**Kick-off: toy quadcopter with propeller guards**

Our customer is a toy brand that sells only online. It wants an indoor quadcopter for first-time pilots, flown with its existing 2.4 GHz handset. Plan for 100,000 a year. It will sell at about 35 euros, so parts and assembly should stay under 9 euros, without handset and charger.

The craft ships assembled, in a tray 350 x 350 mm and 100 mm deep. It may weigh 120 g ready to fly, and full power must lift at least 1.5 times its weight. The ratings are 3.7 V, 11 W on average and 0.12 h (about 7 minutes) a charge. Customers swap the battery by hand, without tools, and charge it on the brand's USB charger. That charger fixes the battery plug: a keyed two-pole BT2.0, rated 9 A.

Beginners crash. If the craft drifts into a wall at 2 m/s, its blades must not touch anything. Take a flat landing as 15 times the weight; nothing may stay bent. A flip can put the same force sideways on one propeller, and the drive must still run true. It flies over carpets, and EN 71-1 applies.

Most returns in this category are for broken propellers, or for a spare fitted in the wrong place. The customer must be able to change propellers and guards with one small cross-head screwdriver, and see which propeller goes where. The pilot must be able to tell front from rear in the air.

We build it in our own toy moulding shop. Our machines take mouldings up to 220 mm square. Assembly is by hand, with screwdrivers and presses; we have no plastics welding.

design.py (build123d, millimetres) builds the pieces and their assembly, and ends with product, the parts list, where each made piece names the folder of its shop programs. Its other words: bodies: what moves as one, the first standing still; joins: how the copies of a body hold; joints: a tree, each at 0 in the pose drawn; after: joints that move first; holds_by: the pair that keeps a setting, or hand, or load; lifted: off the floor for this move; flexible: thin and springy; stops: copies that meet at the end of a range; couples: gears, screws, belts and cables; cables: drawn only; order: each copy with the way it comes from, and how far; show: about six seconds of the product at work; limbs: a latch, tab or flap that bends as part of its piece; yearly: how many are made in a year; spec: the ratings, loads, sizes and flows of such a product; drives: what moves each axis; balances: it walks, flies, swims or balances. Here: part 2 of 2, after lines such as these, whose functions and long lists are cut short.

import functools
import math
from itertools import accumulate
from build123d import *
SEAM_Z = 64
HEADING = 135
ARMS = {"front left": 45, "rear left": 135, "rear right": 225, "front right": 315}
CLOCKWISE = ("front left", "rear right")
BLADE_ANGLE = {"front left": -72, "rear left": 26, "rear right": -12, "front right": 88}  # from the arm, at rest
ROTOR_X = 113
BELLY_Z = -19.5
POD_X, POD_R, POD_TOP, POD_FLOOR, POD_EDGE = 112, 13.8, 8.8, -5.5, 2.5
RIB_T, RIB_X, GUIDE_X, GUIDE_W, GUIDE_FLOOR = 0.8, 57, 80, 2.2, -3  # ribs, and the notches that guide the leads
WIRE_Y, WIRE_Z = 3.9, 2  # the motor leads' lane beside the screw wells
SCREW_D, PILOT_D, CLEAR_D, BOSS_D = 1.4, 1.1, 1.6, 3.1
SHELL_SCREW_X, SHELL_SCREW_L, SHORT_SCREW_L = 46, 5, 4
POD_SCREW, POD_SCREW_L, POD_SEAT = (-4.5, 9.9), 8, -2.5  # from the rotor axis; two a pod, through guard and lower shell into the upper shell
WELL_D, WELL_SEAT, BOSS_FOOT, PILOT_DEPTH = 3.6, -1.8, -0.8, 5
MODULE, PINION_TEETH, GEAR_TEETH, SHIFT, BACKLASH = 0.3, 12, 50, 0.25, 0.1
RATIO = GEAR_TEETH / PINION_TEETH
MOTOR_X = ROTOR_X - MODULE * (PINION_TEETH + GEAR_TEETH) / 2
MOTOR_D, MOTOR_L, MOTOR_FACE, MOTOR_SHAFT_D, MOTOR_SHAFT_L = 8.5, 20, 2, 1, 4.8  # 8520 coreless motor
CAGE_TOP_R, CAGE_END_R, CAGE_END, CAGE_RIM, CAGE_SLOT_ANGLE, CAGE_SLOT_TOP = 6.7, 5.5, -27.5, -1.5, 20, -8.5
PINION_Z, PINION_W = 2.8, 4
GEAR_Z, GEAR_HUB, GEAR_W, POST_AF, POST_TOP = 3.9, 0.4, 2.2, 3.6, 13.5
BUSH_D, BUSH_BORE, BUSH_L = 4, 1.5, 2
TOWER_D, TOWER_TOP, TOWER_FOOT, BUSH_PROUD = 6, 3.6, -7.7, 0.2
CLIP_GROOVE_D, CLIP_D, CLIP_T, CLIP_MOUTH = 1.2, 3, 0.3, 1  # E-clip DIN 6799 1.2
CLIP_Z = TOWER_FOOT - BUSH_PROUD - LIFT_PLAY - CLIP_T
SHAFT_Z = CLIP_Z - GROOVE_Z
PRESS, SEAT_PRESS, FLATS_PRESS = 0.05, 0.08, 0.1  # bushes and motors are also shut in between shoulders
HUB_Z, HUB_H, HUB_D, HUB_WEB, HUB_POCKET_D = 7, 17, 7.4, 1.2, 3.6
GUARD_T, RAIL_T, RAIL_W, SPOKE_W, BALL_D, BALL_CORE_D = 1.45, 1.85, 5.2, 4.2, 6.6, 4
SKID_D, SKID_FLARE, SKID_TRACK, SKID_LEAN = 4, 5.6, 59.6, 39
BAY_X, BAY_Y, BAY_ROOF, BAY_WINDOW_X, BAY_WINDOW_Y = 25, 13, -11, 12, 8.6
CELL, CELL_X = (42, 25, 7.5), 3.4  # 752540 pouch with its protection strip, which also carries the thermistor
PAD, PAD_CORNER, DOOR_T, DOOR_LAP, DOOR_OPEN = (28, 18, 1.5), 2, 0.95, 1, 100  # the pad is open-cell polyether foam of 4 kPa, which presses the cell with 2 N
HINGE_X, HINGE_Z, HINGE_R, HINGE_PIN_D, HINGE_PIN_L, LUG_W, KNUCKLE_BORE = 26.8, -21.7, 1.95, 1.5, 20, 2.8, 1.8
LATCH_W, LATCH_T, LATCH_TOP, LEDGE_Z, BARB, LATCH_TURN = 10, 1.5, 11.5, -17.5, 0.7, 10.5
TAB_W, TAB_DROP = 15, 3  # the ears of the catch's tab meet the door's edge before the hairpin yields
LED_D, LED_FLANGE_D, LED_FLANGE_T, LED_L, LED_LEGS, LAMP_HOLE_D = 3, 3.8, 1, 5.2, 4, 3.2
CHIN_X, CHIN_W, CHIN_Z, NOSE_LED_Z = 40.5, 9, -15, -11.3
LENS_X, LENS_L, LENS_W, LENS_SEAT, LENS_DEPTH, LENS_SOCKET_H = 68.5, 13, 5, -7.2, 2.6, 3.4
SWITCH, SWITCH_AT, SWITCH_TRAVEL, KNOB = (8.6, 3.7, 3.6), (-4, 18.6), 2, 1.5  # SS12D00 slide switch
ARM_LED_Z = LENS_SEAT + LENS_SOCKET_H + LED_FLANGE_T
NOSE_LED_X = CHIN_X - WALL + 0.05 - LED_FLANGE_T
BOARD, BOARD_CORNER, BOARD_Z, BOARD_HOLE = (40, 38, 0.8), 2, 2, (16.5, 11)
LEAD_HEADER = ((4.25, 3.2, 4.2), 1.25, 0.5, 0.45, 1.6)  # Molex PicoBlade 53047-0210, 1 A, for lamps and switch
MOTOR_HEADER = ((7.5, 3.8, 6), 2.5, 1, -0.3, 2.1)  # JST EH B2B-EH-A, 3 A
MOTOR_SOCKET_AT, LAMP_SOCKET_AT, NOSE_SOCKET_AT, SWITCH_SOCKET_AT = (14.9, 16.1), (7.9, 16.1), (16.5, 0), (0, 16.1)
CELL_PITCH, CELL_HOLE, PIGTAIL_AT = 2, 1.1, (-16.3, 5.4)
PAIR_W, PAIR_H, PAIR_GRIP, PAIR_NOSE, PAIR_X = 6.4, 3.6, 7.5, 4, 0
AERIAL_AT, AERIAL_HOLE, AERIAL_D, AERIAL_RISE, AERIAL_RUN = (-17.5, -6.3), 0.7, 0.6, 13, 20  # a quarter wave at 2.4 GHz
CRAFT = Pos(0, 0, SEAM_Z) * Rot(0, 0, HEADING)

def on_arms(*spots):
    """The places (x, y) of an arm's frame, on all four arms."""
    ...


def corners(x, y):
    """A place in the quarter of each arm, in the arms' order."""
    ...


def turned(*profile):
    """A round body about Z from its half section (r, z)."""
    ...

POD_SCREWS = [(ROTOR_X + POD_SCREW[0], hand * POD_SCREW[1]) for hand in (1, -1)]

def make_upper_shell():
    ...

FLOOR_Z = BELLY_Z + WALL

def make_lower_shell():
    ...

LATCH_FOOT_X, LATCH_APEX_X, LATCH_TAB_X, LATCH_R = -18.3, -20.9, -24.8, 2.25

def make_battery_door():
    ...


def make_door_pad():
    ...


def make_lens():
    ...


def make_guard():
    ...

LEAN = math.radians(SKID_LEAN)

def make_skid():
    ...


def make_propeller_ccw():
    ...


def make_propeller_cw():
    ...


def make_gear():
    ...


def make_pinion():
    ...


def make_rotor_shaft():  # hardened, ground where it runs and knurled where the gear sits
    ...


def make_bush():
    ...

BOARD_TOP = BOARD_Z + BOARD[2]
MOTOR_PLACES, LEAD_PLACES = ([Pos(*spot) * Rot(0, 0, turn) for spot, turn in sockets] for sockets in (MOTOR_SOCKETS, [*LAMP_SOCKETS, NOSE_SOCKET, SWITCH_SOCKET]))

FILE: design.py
def make_flight_board():
    with BuildPart() as board:
        with BuildSketch():
            RectangleRounded(BOARD[0], BOARD[1], BOARD_CORNER)
            with Locations(*corners(*BOARD_HOLE)):
                Circle(CLEAR_D / 2, mode=Mode.SUBTRACT)
            for places, (_, pitch, hole, *_) in ((MOTOR_PLACES, MOTOR_HEADER), (LEAD_PLACES, LEAD_HEADER)):
                with Locations(*places):
                    with GridLocations(pitch, 0, 2, 1):
                        Circle(hole / 2, mode=Mode.SUBTRACT)
            with Locations(PIGTAIL_AT):
                with GridLocations(0, CELL_PITCH, 1, 2):
                    Circle(CELL_HOLE / 2, mode=Mode.SUBTRACT)
            with Locations(AERIAL_AT):
                Circle(AERIAL_HOLE / 2, mode=Mode.SUBTRACT)
        extrude(amount=BOARD[2])
    return board.part


# Bought parts


def make_socket(header):
    """A shrouded two-pole header with a slot for the plug's key."""
    size, pitch, hole, offset, _ = header
    with BuildPart() as socket:
        with Locations((0, offset, 0)):
            Box(*size, align=(Align.CENTER, Align.CENTER, Align.MIN))
        with Locations((0, offset, 1)):
            Box(size[0] - 1, size[1] - 1, size[2], align=(Align.CENTER, Align.CENTER, Align.MIN), mode=Mode.SUBTRACT)
            Box(pitch, size[1], size[2], align=(Align.CENTER, Align.MIN, Align.MIN), mode=Mode.SUBTRACT)
        with GridLocations(pitch, 0, 2, 1):
            Cylinder(hole / 2 - 0.04, BOARD[2] + 1, align=(Align.CENTER, Align.CENTER, Align.MAX))
    return socket.part


def make_plug(header):
    """Its keyed plug, drawn from the socket's foot."""
    size, pitch, _, offset, proud = header
    with BuildPart() as plug:
        with Locations((0, offset, 1)):
            Box(size[0] - 1 + PRESS, size[1] - 1, size[2] - 1, align=(Align.CENTER, Align.CENTER, Align.MIN))
            Box(pitch - 0.1, size[1] / 2, size[2] - 1, align=(Align.CENTER, Align.MIN, Align.MIN))
        with Locations((0, offset, size[2])):
            Box(size[0], size[1] - 1, proud, align=(Align.CENTER, Align.CENTER, Align.MIN))
    return plug.part


def pair_nose(grow):
    """The nose of the cell's plug, along X; two bevels key it."""
    with BuildPart() as nose:
        Box(PAIR_NOSE, PAIR_W - 1.2 + grow, PAIR_H - 1.2, align=(Align.MIN, Align.CENTER, Align.CENTER))
        chamfer(nose.edges().filter_by(Axis.X).group_by(Axis.Z)[-1], 0.7)
    return nose.part


def make_cell_socket():
    with BuildPart() as socket:
        Box(PAIR_GRIP, PAIR_W, PAIR_H, align=(Align.MIN, Align.CENTER, Align.CENTER))
        add(pair_nose(0), mode=Mode.SUBTRACT)
    return socket.part


def make_cell_plug():
    with BuildPart() as plug:
        Box(PAIR_GRIP, PAIR_W, PAIR_H, align=(Align.MAX, Align.CENTER, Align.CENTER))
        add(pair_nose(PRESS))
    return plug.part


def make_aerial():
    with BuildPart() as aerial:
        with BuildLine(Plane.XZ) as path:
            FilletPolyline((0, -BOARD[2] - 0.5), (0, AERIAL_RISE), (AERIAL_RUN, AERIAL_RISE), radius=5)
        with BuildSketch(Plane(path.line @ 0)):
            Circle(AERIAL_D / 2)
        sweep(path=path.line)
    return aerial.part


def make_shaft_clip():  # drawn without the reliefs between its three prongs
    with BuildPart() as clip:
        with BuildSketch():
            Circle(CLIP_D / 2)
            Circle(CLIP_GROOVE_D / 2, mode=Mode.SUBTRACT)
            Rectangle(CLIP_D, CLIP_MOUTH, align=(Align.MAX, Align.CENTER), mode=Mode.SUBTRACT)
        extrude(amount=CLIP_T)
    return clip.part


def make_motor_can():
    with BuildPart() as can:
        Cylinder(MOTOR_D / 2, MOTOR_L, align=(Align.CENTER, Align.CENTER, Align.MAX))
        chamfer(can.edges().filter_by(GeomType.CIRCLE), 0.25)
        Cylinder(1.3, 0.5, align=(Align.CENTER, Align.CENTER, Align.MIN))
        Cylinder(MOTOR_SHAFT_D / 2 + 0.02, 2 * (MOTOR_L - 3), mode=Mode.SUBTRACT)
    return can.part


def make_motor_rotor():
    with BuildPart() as rotor:
        with Locations((0, 0, MOTOR_SHAFT_L)):
            Cylinder(MOTOR_SHAFT_D / 2, MOTOR_SHAFT_L + MOTOR_L - 3.05, align=(Align.CENTER, Align.CENTER, Align.MAX))
    return rotor.part


def make_led():
    with BuildPart() as led:
        Cylinder(LED_D / 2, LED_L, align=(Align.CENTER, Align.CENTER, Align.MIN))
        fillet(led.edges().sort_by(Axis.Z)[-1], LED_D / 2 - 0.05)
        Cylinder(LED_FLANGE_D / 2, LED_FLANGE_T, align=(Align.CENTER, Align.CENTER, Align.MIN))
        with GridLocations(2.5, 0, 2, 1):
            Box(0.5, 0.5, LED_LEGS, align=(Align.CENTER, Align.CENTER, Align.MAX))
    return led.part


def make_cell():
    with BuildPart() as cell:
        Box(*CELL)
        fillet(cell.edges().filter_by(Axis.X), 1.5)
    return cell.part


def make_switch_case():
    with BuildPart() as case:
        Box(*SWITCH, align=(Align.CENTER, Align.CENTER, Align.MIN))
        Box(KNOB + SWITCH_TRAVEL, KNOB + 0.1, 1, mode=Mode.SUBTRACT)
        with Locations((0, 0, 0.5)):
            Box(KNOB + 2 + SWITCH_TRAVEL, KNOB + 1.1, 1.6, align=(Align.CENTER, Align.CENTER, Align.MIN), mode=Mode.SUBTRACT)
        with Locations((0, 0, SWITCH[2])):
            with GridLocations(2.5, 0, 3, 1):
                Box(0.8, 0.4, 3, align=(Align.CENTER, Align.CENTER, Align.MIN))
    return case.part


def make_switch_slider():
    with BuildPart() as slider:
        with Locations((0, 0, 0.55)):
            Box(KNOB + 2, KNOB + 1, 1.5, align=(Align.CENTER, Align.CENTER, Align.MIN))
            Box(KNOB, KNOB, 4, align=(Align.CENTER, Align.CENTER, Align.MAX))
    return slider.part


def make_screw(length):
    """Pan-head screw for plastics, with a cross recess."""
    with BuildPart() as screw:
        add(turned((0, -length), (0.14, -length), (SCREW_D / 2, 1.12 - length), (SCREW_D / 2, 0), (1.33, 0), (1.33, 0.7), (0.9, 1.16), (0, 1.16)))
        with Locations((0, 0, 1.16)):
            Box(1.5, 0.3, 1.2, mode=Mode.SUBTRACT)
            Box(0.3, 1.5, 1.2, mode=Mode.SUBTRACT)
    return screw.part


def make_hinge_pin():
    with BuildPart() as pin:
        Cylinder(HINGE_PIN_D / 2, HINGE_PIN_L, align=(Align.CENTER, Align.CENTER, Align.MIN))
        chamfer(pin.edges().filter_by(GeomType.CIRCLE), 0.15)
    return pin.part


def at(arm, x, z, turn=0):
    """A place on one arm's middle line, in the product."""
    return CRAFT * Rot(0, 0, ARMS[arm]) * Pos(x, 0, z) * Rot(0, 0, turn)


FLIP = Rot(180, 0, 0)
PAIR_Z = BAY_ROOF + PAIR_H / 2
SWITCH_PLACE = Pos(*SWITCH_AT, FLOOR_Z)
NOSE_LED_PLACE = Pos(NOSE_LED_X, 0, NOSE_LED_Z) * Rot(0, 90, 0) * Rot(0, 0, 90)
SKID_PLACE = Plane((0, SKID_TRACK, SKID_D / 2 - SEAM_Z), x_dir=(-1, 0, 0), z_dir=(0, math.cos(LEAN), math.sin(LEAN))).location

if __name__ == "__main__":
    guard, skid, lens, led = make_guard(), make_skid(), make_lens(), make_led()
    gear, pinion, shaft, bush = make_gear(), make_pinion(), make_rotor_shaft(), make_bush()
    propeller_cw, propeller_ccw = make_propeller_cw(), make_propeller_ccw()
    can, motor_rotor, clip = make_motor_can(), make_motor_rotor(), make_shaft_clip()
    pod_screw, long_screw, short_screw = make_screw(POD_SCREW_L), make_screw(SHELL_SCREW_L), make_screw(SHORT_SCREW_L)
    socket, plug = make_socket(LEAD_HEADER), make_plug(LEAD_HEADER)
    motor_socket, motor_plug = make_socket(MOTOR_HEADER), make_plug(MOTOR_HEADER)
    board_top = CRAFT * Pos(0, 0, BOARD_TOP)
    assembly = Compound(children=[
        CRAFT * make_lower_shell(),  # Lower shell-1
        CRAFT * make_upper_shell(),  # Upper shell-1
        *[at(arm, ROTOR_X, POD_FLOOR) * guard for arm in ARMS if "front" in arm],  # Front guard
        *[at(arm, ROTOR_X, POD_FLOOR) * guard for arm in ARMS if "rear" in arm],  # Rear guard
        *[CRAFT * Rot(0, 0, turn) * SKID_PLACE * skid for turn in (0, 180)],  # Skid
        *[at(arm, ROTOR_X, HUB_Z, BLADE_ANGLE[arm]) * propeller_cw for arm in ARMS if arm in CLOCKWISE],  # Propeller CW
        *[at(arm, ROTOR_X, HUB_Z, BLADE_ANGLE[arm]) * propeller_ccw for arm in ARMS if arm not in CLOCKWISE],  # Propeller CCW
        *[at(arm, ROTOR_X, GEAR_Z, BLADE_ANGLE[arm]) * gear for arm in ARMS],  # Gear
        *[at(arm, ROTOR_X, SHAFT_Z) * shaft for arm in ARMS],  # Rotor shaft
        *[at(arm, ROTOR_X, CLIP_Z) * clip for arm in ARMS],  # Shaft clip
        *[at(arm, ROTOR_X, z) * bush for z in (TOWER_TOP + BUSH_PROUD - BUSH_L, TOWER_FOOT - BUSH_PROUD) for arm in ARMS],  # Bush
        *[at(arm, MOTOR_X, PINION_Z, 180 / PINION_TEETH - BLADE_ANGLE[arm] * RATIO) * pinion for arm in ARMS],  # Pinion
        *[at(arm, MOTOR_X, MOTOR_FACE) * can for arm in ARMS],  # Motor can
        *[at(arm, MOTOR_X, MOTOR_FACE) * motor_rotor for arm in ARMS],  # Motor rotor
        *[at(arm, LENS_X, LENS_SEAT) * lens for arm in ARMS],  # Lens
        *[at(arm, LENS_X, ARM_LED_Z, 90) * FLIP * led for arm in ARMS if "front" in arm],  # Front lamp
        *[at(arm, LENS_X, ARM_LED_Z, 90) * FLIP * led for arm in ARMS if "rear" in arm],  # Rear lamp
        CRAFT * NOSE_LED_PLACE * led,  # Nose lamp-1
        CRAFT * Pos(0, 0, BOARD_Z) * make_flight_board(),  # Flight board-1
        *[board_top * place * socket for place in LEAD_PLACES],  # Lead socket
        *[board_top * place * plug for place in LEAD_PLACES],  # Lead plug
        *[board_top * place * motor_socket for place in MOTOR_PLACES],  # Motor socket
        *[board_top * place * motor_plug for place in MOTOR_PLACES],  # Motor plug
        board_top * Pos(*AERIAL_AT) * make_aerial(),  # Aerial-1
        CRAFT * Pos(PAIR_X, 0, PAIR_Z) * make_cell_socket(),  # Cell socket-1
        CRAFT * Pos(PAIR_X, 0, PAIR_Z) * make_cell_plug(),  # Cell plug-1
        CRAFT * Pos(CELL_X, 0, BAY_ROOF - CELL[2] / 2) * make_cell(),  # Cell-1
        CRAFT * SWITCH_PLACE * make_switch_case(),  # Switch case-1
        CRAFT * SWITCH_PLACE * Pos(SWITCH_TRAVEL / 2, 0, 0) * make_switch_slider(),  # Switch slider-1
        CRAFT * Pos(0, 0, BELLY_Z) * make_battery_door(),  # Battery door-1
        CRAFT * Pos(CELL_X, 0, BELLY_Z) * make_door_pad(),  # Door pad-1
        CRAFT * Pos(HINGE_X, HINGE_PIN_L / 2, HINGE_Z) * Rot(90, 0, 0) * make_hinge_pin(),  # Hinge pin-1
        *[at(arm, SHELL_SCREW_X, WELL_SEAT) * FLIP * long_screw for arm in ARMS],  # Shell screw
        *[CRAFT * place * Pos(0, 0, POD_FLOOR - GUARD_T) * FLIP * pod_screw for place in on_arms(*POD_SCREWS)],  # Guard screw
        *[at(arm, ROTOR_X, GEAR_Z + POST_TOP + HUB_WEB) * long_screw for arm in ARMS],  # Propeller screw
        *[board_top * Pos(*spot) * short_screw for spot in corners(*BOARD_HOLE)],  # Board screw
    ])

ORANGE, BLADE_ORANGE = "#fb4f14 plastic", "#ff8412 plastic"
# Two motors are bought for each direction, seen from the shaft's end, with plus on pin 1 of both; they are alike outside and share one entry
MOTOR = "coreless motor 8520, 8.5 x 20, 3.7 V 7.5 W, 50000 rpm free, 34000 rpm at 2 A, with 120 mm leads: 2 clockwise (red plus, blue minus), 2 anticlockwise (white plus, black minus)"
SLIDE_SWITCH = "slide switch SS12D00, 50 V 0.5 A"


def point(x, y, z):
    """A point of the craft, in the product."""
    return [round(v, 3) for v in (CRAFT * Pos(x, y, z)).position]


def way(x, y, z):
    """A direction of the craft, in the product."""
    return [round(v, 4) for v in Vector(x, y, z).normalized().rotate(Axis.Z, HEADING)]


UP, DOWN, AHEAD, ASTERN = (0, 0, 1), (0, 0, -1), (1, 0, 0), (-1, 0, 0)
LEAD_D, CELL_LEAD_D, CELL_LEAD_Y = 0.7, 1.6, 7.2  # 28 AWG, and 22 AWG in silicone
PLUG_TOP, MOTOR_PLUG_TOP = (BOARD_TOP + size[2] + proud for size, *_, proud in (LEAD_HEADER, MOTOR_HEADER))
LEAD_PITCH, MOTOR_PITCH = LEAD_HEADER[1], MOTOR_HEADER[1]
LEAD_BEND, CELL_LEAD_BEND = 2.4, 3 * CELL_LEAD_D


def cable(colour, stations, d=LEAD_D, quarter=(1, 1)):
    """A wire through (point, direction) stations of the craft, mirrored into one quarter."""
    def flip(v):
        return v[0] * quarter[0], v[1] * quarter[1], v[2]
    return {"d": d, "finish": f"{colour} plastic", "through": [["frame", point(*flip(p)), way(*flip(t))] for p, t in stations]}


def along_arm(*stations):
    """Stations of the front left arm's frame, in the craft's."""
    return [tuple(tuple(Vector(*v).rotate(Axis.Z, ARMS["front left"])) for v in station) for station in stations]


def into_plug(x, y, heading, top=PLUG_TOP):
    """A quarter turn down into a plug on the board."""
    back = Vector(*heading).normalized() * LEAD_BEND
    return [((x - back.X, y - back.Y, top + LEAD_BEND), heading), ((x, y, top), DOWN)]


def motor_lead(side):
    """Out of the can's end, up the cage's channel and along the arm."""
    y, lane, channel, end = side * 0.42, side * 0.45 - WIRE_Y, MOTOR_X - 2 * LEAD_BEND, MOTOR_FACE - MOTOR_L
    return [*along_arm(((MOTOR_X, y, end), DOWN), ((MOTOR_X - LEAD_BEND, y, end - LEAD_BEND), ASTERN), ((channel, y, end), UP), ((channel, y, CAGE_RIM + 0.5), UP),
                       ((channel - 3, y - 0.8, WIRE_Z), (-1, -0.45, 0)), ((GUIDE_X + 8, lane, 0), (-1, 0, -0.4)),
                       ((GUIDE_X, lane, GUIDE_FLOOR + 1), ASTERN), ((LENS_X, lane, 0), (-1, 0, 0.2)),
                       ((SHELL_SCREW_X, lane, WIRE_Z + 1.5), (-1, 0, 0.15)), ((34, lane + 1.5, 9), (-1, 0.2, 0.7))),
            *into_plug(MOTOR_SOCKET_AT[0] - side * MOTOR_PITCH / 2, MOTOR_SOCKET_AT[1], (-1, -0.7, 0), MOTOR_PLUG_TOP)]


def lamp_lead(side):
    """From a leg of the arm's lamp, along the other side of the arm."""
    top, lane = ARM_LED_Z + LED_LEGS, WIRE_Y + side * 0.45
    return [*along_arm(((LENS_X, side * 1.25, top), UP), ((LENS_X - LEAD_BEND, side * 1.25, top + LEAD_BEND), ASTERN),
                       ((SHELL_SCREW_X, lane, WIRE_Z + 2), (-1, 0, 0.1)), ((30, lane + 0.5, 8), (-1, 0, 0.4))),
            *into_plug(LAMP_SOCKET_AT[0] - side * LEAD_PITCH / 2, LAMP_SOCKET_AT[1], (-1, -1, 0))]


def nose_lead(side):
    x, y = NOSE_LED_X - LED_LEGS, side * LEAD_PITCH / 2
    return [((x, side * 1.25, NOSE_LED_Z), ASTERN), ((x - 5, side, NOSE_LED_Z + 4), (-0.5, 0, 1)), ((BOARD[0] / 2 + 3, y, PLUG_TOP - 2), (-0.3, 0, 1)),
            *into_plug(NOSE_SOCKET_AT[0], y, ASTERN)]


def switch_lead(side):
    x, y = SWITCH_SOCKET_AT[0] + side * LEAD_PITCH / 2, SWITCH_SOCKET_AT[1]
    return [((SWITCH_AT[0] + 1.25 * (1 + side), SWITCH_AT[1], FLOOR_Z + SWITCH[2] + 3), UP), ((x, y + 2 * LEAD_BEND, BOARD_Z - 1), UP),
            ((x, y + 2 * LEAD_BEND, PLUG_TOP), UP), *into_plug(x, y, (0, -1, 0))]


def cell_lead(side):
    """From the cell's end, past the catch and back over the cell into its plug."""
    bend, end, y, z = CELL_LEAD_BEND, CELL_X - CELL[0] / 2, side * CELL_LEAD_Y, BAY_ROOF - CELL[2] + 1
    over, plug = Vector(end, y, z + 2 * bend), Vector(PAIR_X - PAIR_GRIP, side * CELL_PITCH / 2, PAIR_Z)
    return [((end, y, z), ASTERN), ((end - bend, y, z + bend), UP), (tuple(over), AHEAD), (tuple((over + plug) / 2), (0.5, -side, -0.2)), (tuple(plug), AHEAD)]


def pigtail(side):
    """From its hole in the board to the cell's socket, in a loop that lets the socket hang 25 mm out of the bay."""
    bend, (x, y), step = CELL_LEAD_BEND, PIGTAIL_AT, side * CELL_PITCH / 2
    over, socket = Vector(PAIR_X + PAIR_GRIP, y + bend / 2 + step, BOARD_Z - bend), Vector(PAIR_X + PAIR_GRIP, step, PAIR_Z)
    turn = (over + socket) / 2 + Vector(bend + 1 + 0.6 * side, 0, 0)
    return [((x, y + step, BOARD_Z), DOWN), ((x + bend, y + step, BOARD_Z - bend), AHEAD), (tuple(over), AHEAD), (tuple(turn), tuple(socket - over)), (tuple(socket), ASTERN)]


def each(piece, count=4):
    return [f"{piece}-{k + 1}" for k in range(count)]


NUMBER = {arm: k + 1 for k, arm in enumerate(ARMS)}
PROPELLER = {arm: f"Propeller {'CW' if arm in CLOCKWISE else 'CCW'}-{k // 2 + 1}" for k, arm in enumerate(ARMS)}
ARM_LAMP = {"front left": "Front lamp-1", "rear left": "Rear lamp-1", "rear right": "Rear lamp-2", "front right": "Front lamp-2"}
SPIN = {arm: -1 if arm in CLOCKWISE else 1 for arm in ARMS}
# The motors stand shaft up and the gears reverse them: the dotted arms, with clockwise propellers, take the anticlockwise motors
MOTOR_LEADS = {arm: ("white", "black") if arm in CLOCKWISE else ("red", "blue") for arm in ARMS}
PORT = way(0, 1, 0)

product = {
    "name": "Toy quadcopter with propeller guards",
    "yearly": 100000,
    "pieces": {
        "Lower shell": {"folder": "lower_shell", "material": "PP", "finish": ORANGE},
        "Upper shell": {"folder": "upper_shell", "material": "PP", "finish": ORANGE},
        "Battery door": {"folder": "battery_door", "material": "ABS", "finish": ORANGE},
        "Front guard": {"folder": "front_guard", "material": "PP", "finish": "white plastic"},  # from the same mould as the rear ones
        "Rear guard": {"folder": "rear_guard", "material": "PP", "finish": ORANGE},
        "Skid": {"folder": "skid", "material": "PP", "finish": ORANGE},
        "Propeller CW": {"folder": "propeller_cw", "material": "PP", "finish": BLADE_ORANGE},
        "Propeller CCW": {"folder": "propeller_ccw", "material": "PP", "finish": BLADE_ORANGE},
        "Gear": {"folder": "gear", "material": "acetal (POM)", "finish": "#f3e4d6 plastic"},
        "Pinion": {"folder": "pinion", "material": "PA6", "finish": "white plastic"},
        "Rotor shaft": {"folder": "rotor_shaft", "material": "stainless steel 420", "finish": "stainless steel"},
        "Bush": {"folder": "bush", "material": "sintered bronze", "finish": "bronze"},
        "Lens": {"folder": "lens", "material": "PS", "finish": "clear"},
        "Door pad": {"folder": "door_pad", "material": "foam", "finish": "black foam"},
        "Flight board": {"folder": "flight_board", "material": "FR4", "finish": "green"},
        "Motor can": {"bought": MOTOR, "material": "steel", "finish": "nickel", "grams": 4.65},
        "Motor rotor": {"bought": MOTOR, "material": "steel", "finish": "steel", "grams": 0.15},
        "Cell": {"bought": "lithium-polymer cell 752540, 3.7 V 500 mAh 25 C, with protection circuit, thermistor and 22 AWG leads", "finish": "aluminium", "grams": 15.8},
        "Front lamp": {"bought": "LED 3", "finish": "clear", "grams": 0.1},
        "Rear lamp": {"bought": "LED 3", "finish": "red plastic", "grams": 0.1},
        "Nose lamp": {"bought": "LED 3", "finish": "clear", "grams": 0.1},
        "Switch case": {"bought": SLIDE_SWITCH, "finish": "nickel", "grams": 0.25},
        "Switch slider": {"bought": SLIDE_SWITCH, "finish": "black plastic", "grams": 0.05},
        "Lead socket": {"bought": "Molex PicoBlade 53047-0210 header, 2 poles", "material": "PA6", "finish": "white plastic", "grams": 0.06},
        "Lead plug": {"bought": "Molex PicoBlade 51021-0200 plug, 2 poles", "material": "PA6", "finish": "white plastic", "grams": 0.04},
        "Motor socket": {"bought": "JST EH B2B-EH-A header, 2 poles, 3 A", "material": "PA6", "finish": "white plastic", "grams": 0.15},
        "Motor plug": {"bought": "JST EH EHR-2 plug, 2 poles, 3 A", "material": "PA6", "finish": "white plastic", "grams": 0.13},
        "Cell socket": {"bought": "BT2.0 socket, 2 poles, 9 A, on a 50 mm pigtail of 22 AWG", "material": "PA6", "finish": "white plastic", "grams": 0.2},
        "Cell plug": {"bought": "BT2.0 plug, 2 poles, 9 A", "material": "PA6", "finish": "white plastic", "grams": 0.15},
        "Aerial": {"bought": "tinned copper wire 0.6, 32 long", "material": "copper", "finish": "tin", "grams": 0.08},
        "Shaft clip": {"bought": "E-clip DIN 6799 1.2", "material": "spring steel", "finish": "blackened steel", "grams": 0.01, "flexible": True},
        "Hinge pin": {"bought": "grooved pin ISO 8745 1.5 x 20", "material": "steel", "finish": "zinc steel", "grams": 0.27},  # its grooves are not drawn
        "Shell screw": {"bought": "TAPPING 1.4x5"},
        "Guard screw": {"bought": "TAPPING 1.4x8"},
        "Propeller screw": {"bought": "TAPPING 1.4x5", "finish": "blackened steel"},
        "Board screw": {"bought": "TAPPING 1.4x4"},
    },
    "bodies": {
        "frame": ["Lower shell-1", "Upper shell-1"],
        **{f"{arm} rotor": [PROPELLER[arm], f"Gear-{n}", f"Rotor shaft-{n}", f"Shaft clip-{n}", f"Propeller screw-{n}"] for arm, n in NUMBER.items()},
        **{f"{arm} motor": [f"Motor rotor-{n}", f"Pinion-{n}"] for arm, n in NUMBER.items()},
        "door": ["Battery door-1", "Door pad-1"],
        "slider": ["Switch slider-1"],
    },
    "joins": [
        *[[copy, "Lower shell-1", "press"] for copy in (*each("Bush", 8), *each("Motor can"), *each("Lens"), "Hinge pin-1")],
        *[[copy, "Lower shell-1", "snap"] for copy in (*each("Skid", 2), "Nose lamp-1", "Switch case-1")],
        *[[f"Shaft clip-{n}", f"Rotor shaft-{n}", "snap"] for n in NUMBER.values()],
        *[[f"Pinion-{n}", f"Motor rotor-{n}", "press"] for n in NUMBER.values()],
        *[[f"Gear-{n}", f"Rotor shaft-{n}", "press"] for n in NUMBER.values()],
        *[[ARM_LAMP[arm], f"Lens-{n}", "glue"] for arm, n in NUMBER.items()],
        *[[socket, "Flight board-1", "solder"] for socket in (*each("Lead socket", 6), *each("Motor socket"), "Aerial-1")],
        # The plugs hold by their contacts and a detent, and pull out by hand
        *[[plug, socket, "press"] for plug, socket in zip((*each("Lead plug", 6), *each("Motor plug")), (*each("Lead socket", 6), *each("Motor socket")))],
        ["Cell plug-1", "Cell socket-1", "press"],
        ["Cell plug-1", "Cell-1", "rests"],
        ["Door pad-1", "Battery door-1", "glue"],
    ],
    "joints": [
        *[{"name": f"{arm} {part}", "type": "hinge", "on": "frame", "moves": f"{arm} {part}", "at": list(at(arm, x, GEAR_Z).position), "axis": [0, 0, 1]}
          for arm in ARMS for part, x in (("rotor", ROTOR_X), ("motor", MOTOR_X))],
        {"name": "door", "type": "hinge", "on": "frame", "moves": "door", "at": point(HINGE_X, 0, HINGE_Z), "axis": way(0, -1, 0), "range": [0, DOOR_OPEN],
         "after": {"catch": LATCH_TURN}, "holds_by": ["Battery door-1", "Lower shell-1"], "lifted": True},
        {"name": "switch", "type": "slide", "on": "frame", "moves": "slider", "at": point(*SWITCH_AT, FLOOR_Z), "axis": way(*ASTERN), "range": [0, SWITCH_TRAVEL],
         "holds_by": ["Switch slider-1", "Switch case-1"]},
    ],
    "limbs": [{"name": "catch", "of": "Battery door-1", "box": [[-BAY_X - 2, -TAB_W / 2 - 0.5, -TAB_DROP - 1], [LATCH_APEX_X - 0.6, TAB_W / 2 + 0.5, LATCH_TOP - LATCH_R]],
               "at": point(LATCH_APEX_X - LATCH_R + LATCH_T / 2, 0, BELLY_Z + LATCH_TOP - LATCH_R), "axis": way(0, -1, 0), "range": [0, LATCH_TURN]}],
    "stops": [*[{"joint": "door", "at": angle, "between": ["Battery door-1", "Lower shell-1"]} for angle in (0, DOOR_OPEN)],
              *[{"joint": "switch", "at": place, "between": ["Switch slider-1", "Switch case-1"]} for place in (0, SWITCH_TRAVEL)]],
    "couples": [{"follows": f"{arm} motor", "drive": f"{arm} rotor", "ratio": -RATIO, "between": [f"Pinion-{n}", f"Gear-{n}"]} for arm, n in NUMBER.items()],
    # At the propeller: hover takes 2.9 mN m at 6,200 rpm; full power is 5 mN m at 8,200 rpm, and lifts 0.5 N
    "drives": [{"joint": f"{arm} rotor", "by": [f"Motor can-{n}", f"Motor rotor-{n}"], "rated": 0.0035, "peak": 0.005, "speed": 49200, "brake": False}
               for arm, n in NUMBER.items()],
    "balances": True,  # it flies
    # VBAT  3.7 V, 3.5 A in hover and 8.1 A at full power (a full cell could push 9.3 A, so U1 holds the motors together to 8.4 A): the cell (12.5 A), by 22 AWG leads, plug and pigtail to J1, and the 12 A fuse F1
    # VM    3.7 V, 8.1 A: VBAT through the load switch Q5, for motors and lamps
    # VL    3.7 V, 60 mA: VBAT through Q7; the slide switch on J11 turns Q5 and Q7 on, and off it cuts everything
    # +2V8  2.8 V, 60 mA: VL through the regulator U4, for the controller U1, the motion sensor U2 and the radio U3 with its wire aerial
    # Motors, 2 A each at full power, on 28 AWG, red or white to plus on pin 1: J2 to J5 (3 A), driven by Q1 to Q4 with flywheel diodes D1 to D4; a pair of leads in each arm
    #   A blocked motor (0.59 ohm) would draw 6.3 A. U1 reads each one's current on the 20 milliohm shunts R15 to R18 in every pulse, holds it to 3 A (60 mV),
    #   at the start too, and stops all four when one stays at that limit for 0.3 s: 1.6 J in the winding, 0.4 W in the driver
    # Lamps, 8 to 12 mA each, yellow to the anode and pin 1: J6 to J9 (arms) and J10 (nose), through R5 to R9, flashed by Q6; no brakes or encoders
    "cables": [
        *[cable(colour, motor_lead(side), quarter=quarter) for arm, quarter in zip(ARMS, corners(1, 1))
          for side, colour in zip((1, -1), MOTOR_LEADS[arm])],
        *[cable(colour, lamp_lead(side), quarter=quarter) for quarter in corners(1, 1) for side, colour in ((1, "yellow"), (-1, "green"))],
        *[cable(colour, nose_lead(side)) for side, colour in ((1, "yellow"), (-1, "green"))],
        *[cable("grey", switch_lead(side)) for side in (1, -1)],
        *[cable(colour, lead(side), CELL_LEAD_D) for lead in (cell_lead, pigtail) for side, colour in ((-1, "red"), (1, "black"))],
    ],
    "order": [
        {"put": ["Lower shell-1"]},
        {"put": each("Bush", 8)[:4], "from": UP, "travel": 10},
        {"put": each("Bush", 8)[4:], "from": DOWN, "travel": 25},
        *[step for arm, n in NUMBER.items() for step in (
            {"group": f"{arm} drive", "steps": [{"put": [f"Motor can-{n}", f"Motor rotor-{n}"]}, {"put": [f"Pinion-{n}"], "from": UP, "travel": 8}]},
            {"put": [f"@{arm} drive"], "from": UP, "travel": 30})],
        *[step for arm, n in NUMBER.items() for step in (
            {"group": f"{arm} spindle", "steps": [{"put": [f"Gear-{n}"]}, {"put": [f"Rotor shaft-{n}"], "from": DOWN, "travel": 10}]},
            {"put": [f"@{arm} spindle"], "from": UP, "travel": 20},
            {"put": [f"Shaft clip-{n}"], "from": way(*Vector(AHEAD).rotate(Axis.Z, ARMS[arm])), "travel": 15})],
        {"put": each("Lens"), "from": UP, "travel": 25},
        {"put": list(ARM_LAMP.values()), "from": UP, "travel": 25},
        {"put": ["Nose lamp-1"], "path": [[round(4.6 * v, 3) for v in way(*ASTERN)], [0, 0, 35]]},
        {"put": ["Switch case-1", "Switch slider-1"], "from": UP, "travel": 40},
        {"group": "board", "steps": [{"put": ["Flight board-1"]}, {"put": [*each("Lead socket", 6), *each("Motor socket"), "Aerial-1"], "from": UP, "travel": 8}]},
        {"put": ["@board"], "from": UP, "travel": 30},
        {"put": each("Board screw"), "from": UP, "travel": 20},
        {"put": [*each("Lead plug", 6), *each("Motor plug")], "from": UP, "travel": 15},
        {"put": ["Upper shell-1"], "from": UP, "travel": 30},
        {"put": each("Shell screw"), "from": DOWN, "travel": 35},
        {"put": [*each("Front guard", 2), *each("Rear guard", 2)], "from": DOWN, "travel": 45},
        {"put": each("Guard screw", 8), "from": DOWN, "travel": 30},
        {"put": list(PROPELLER.values()), "from": UP, "travel": 25},
        {"put": each("Propeller screw"), "from": UP, "travel": 15},
        {"group": "plugged pair", "steps": [{"put": ["Cell socket-1"]}, {"put": ["Cell plug-1"], "from": way(*ASTERN), "travel": 8}]},
        {"put": ["@plugged pair"], "from": DOWN, "travel": 30},
        {"put": ["Cell-1"], "from": DOWN, "travel": 25},
        {"group": "door", "steps": [{"put": ["Battery door-1"]}, {"put": ["Door pad-1"], "from": UP, "travel": 15}]},
        {"put": ["@door"], "from": DOWN, "travel": 25},
        {"put": ["Hinge pin-1"], "from": PORT, "travel": 40},
        {"put": each("Skid", 2), "from": DOWN, "travel": 20},
    ],
    "show": [
        {"light": True, "seconds": 0.5},
        {"move": {f"{arm} rotor": 360 * SPIN[arm] for arm in ARMS}, "seconds": 1.5},
        {"move": {f"{arm} rotor": 2880 * SPIN[arm] for arm in ARMS}, "seconds": 4, "steady": True},
    ],
    "spec": {"grams": 117, "volts": 3.7, "watts": 11, "run_hours": 0.12},
}
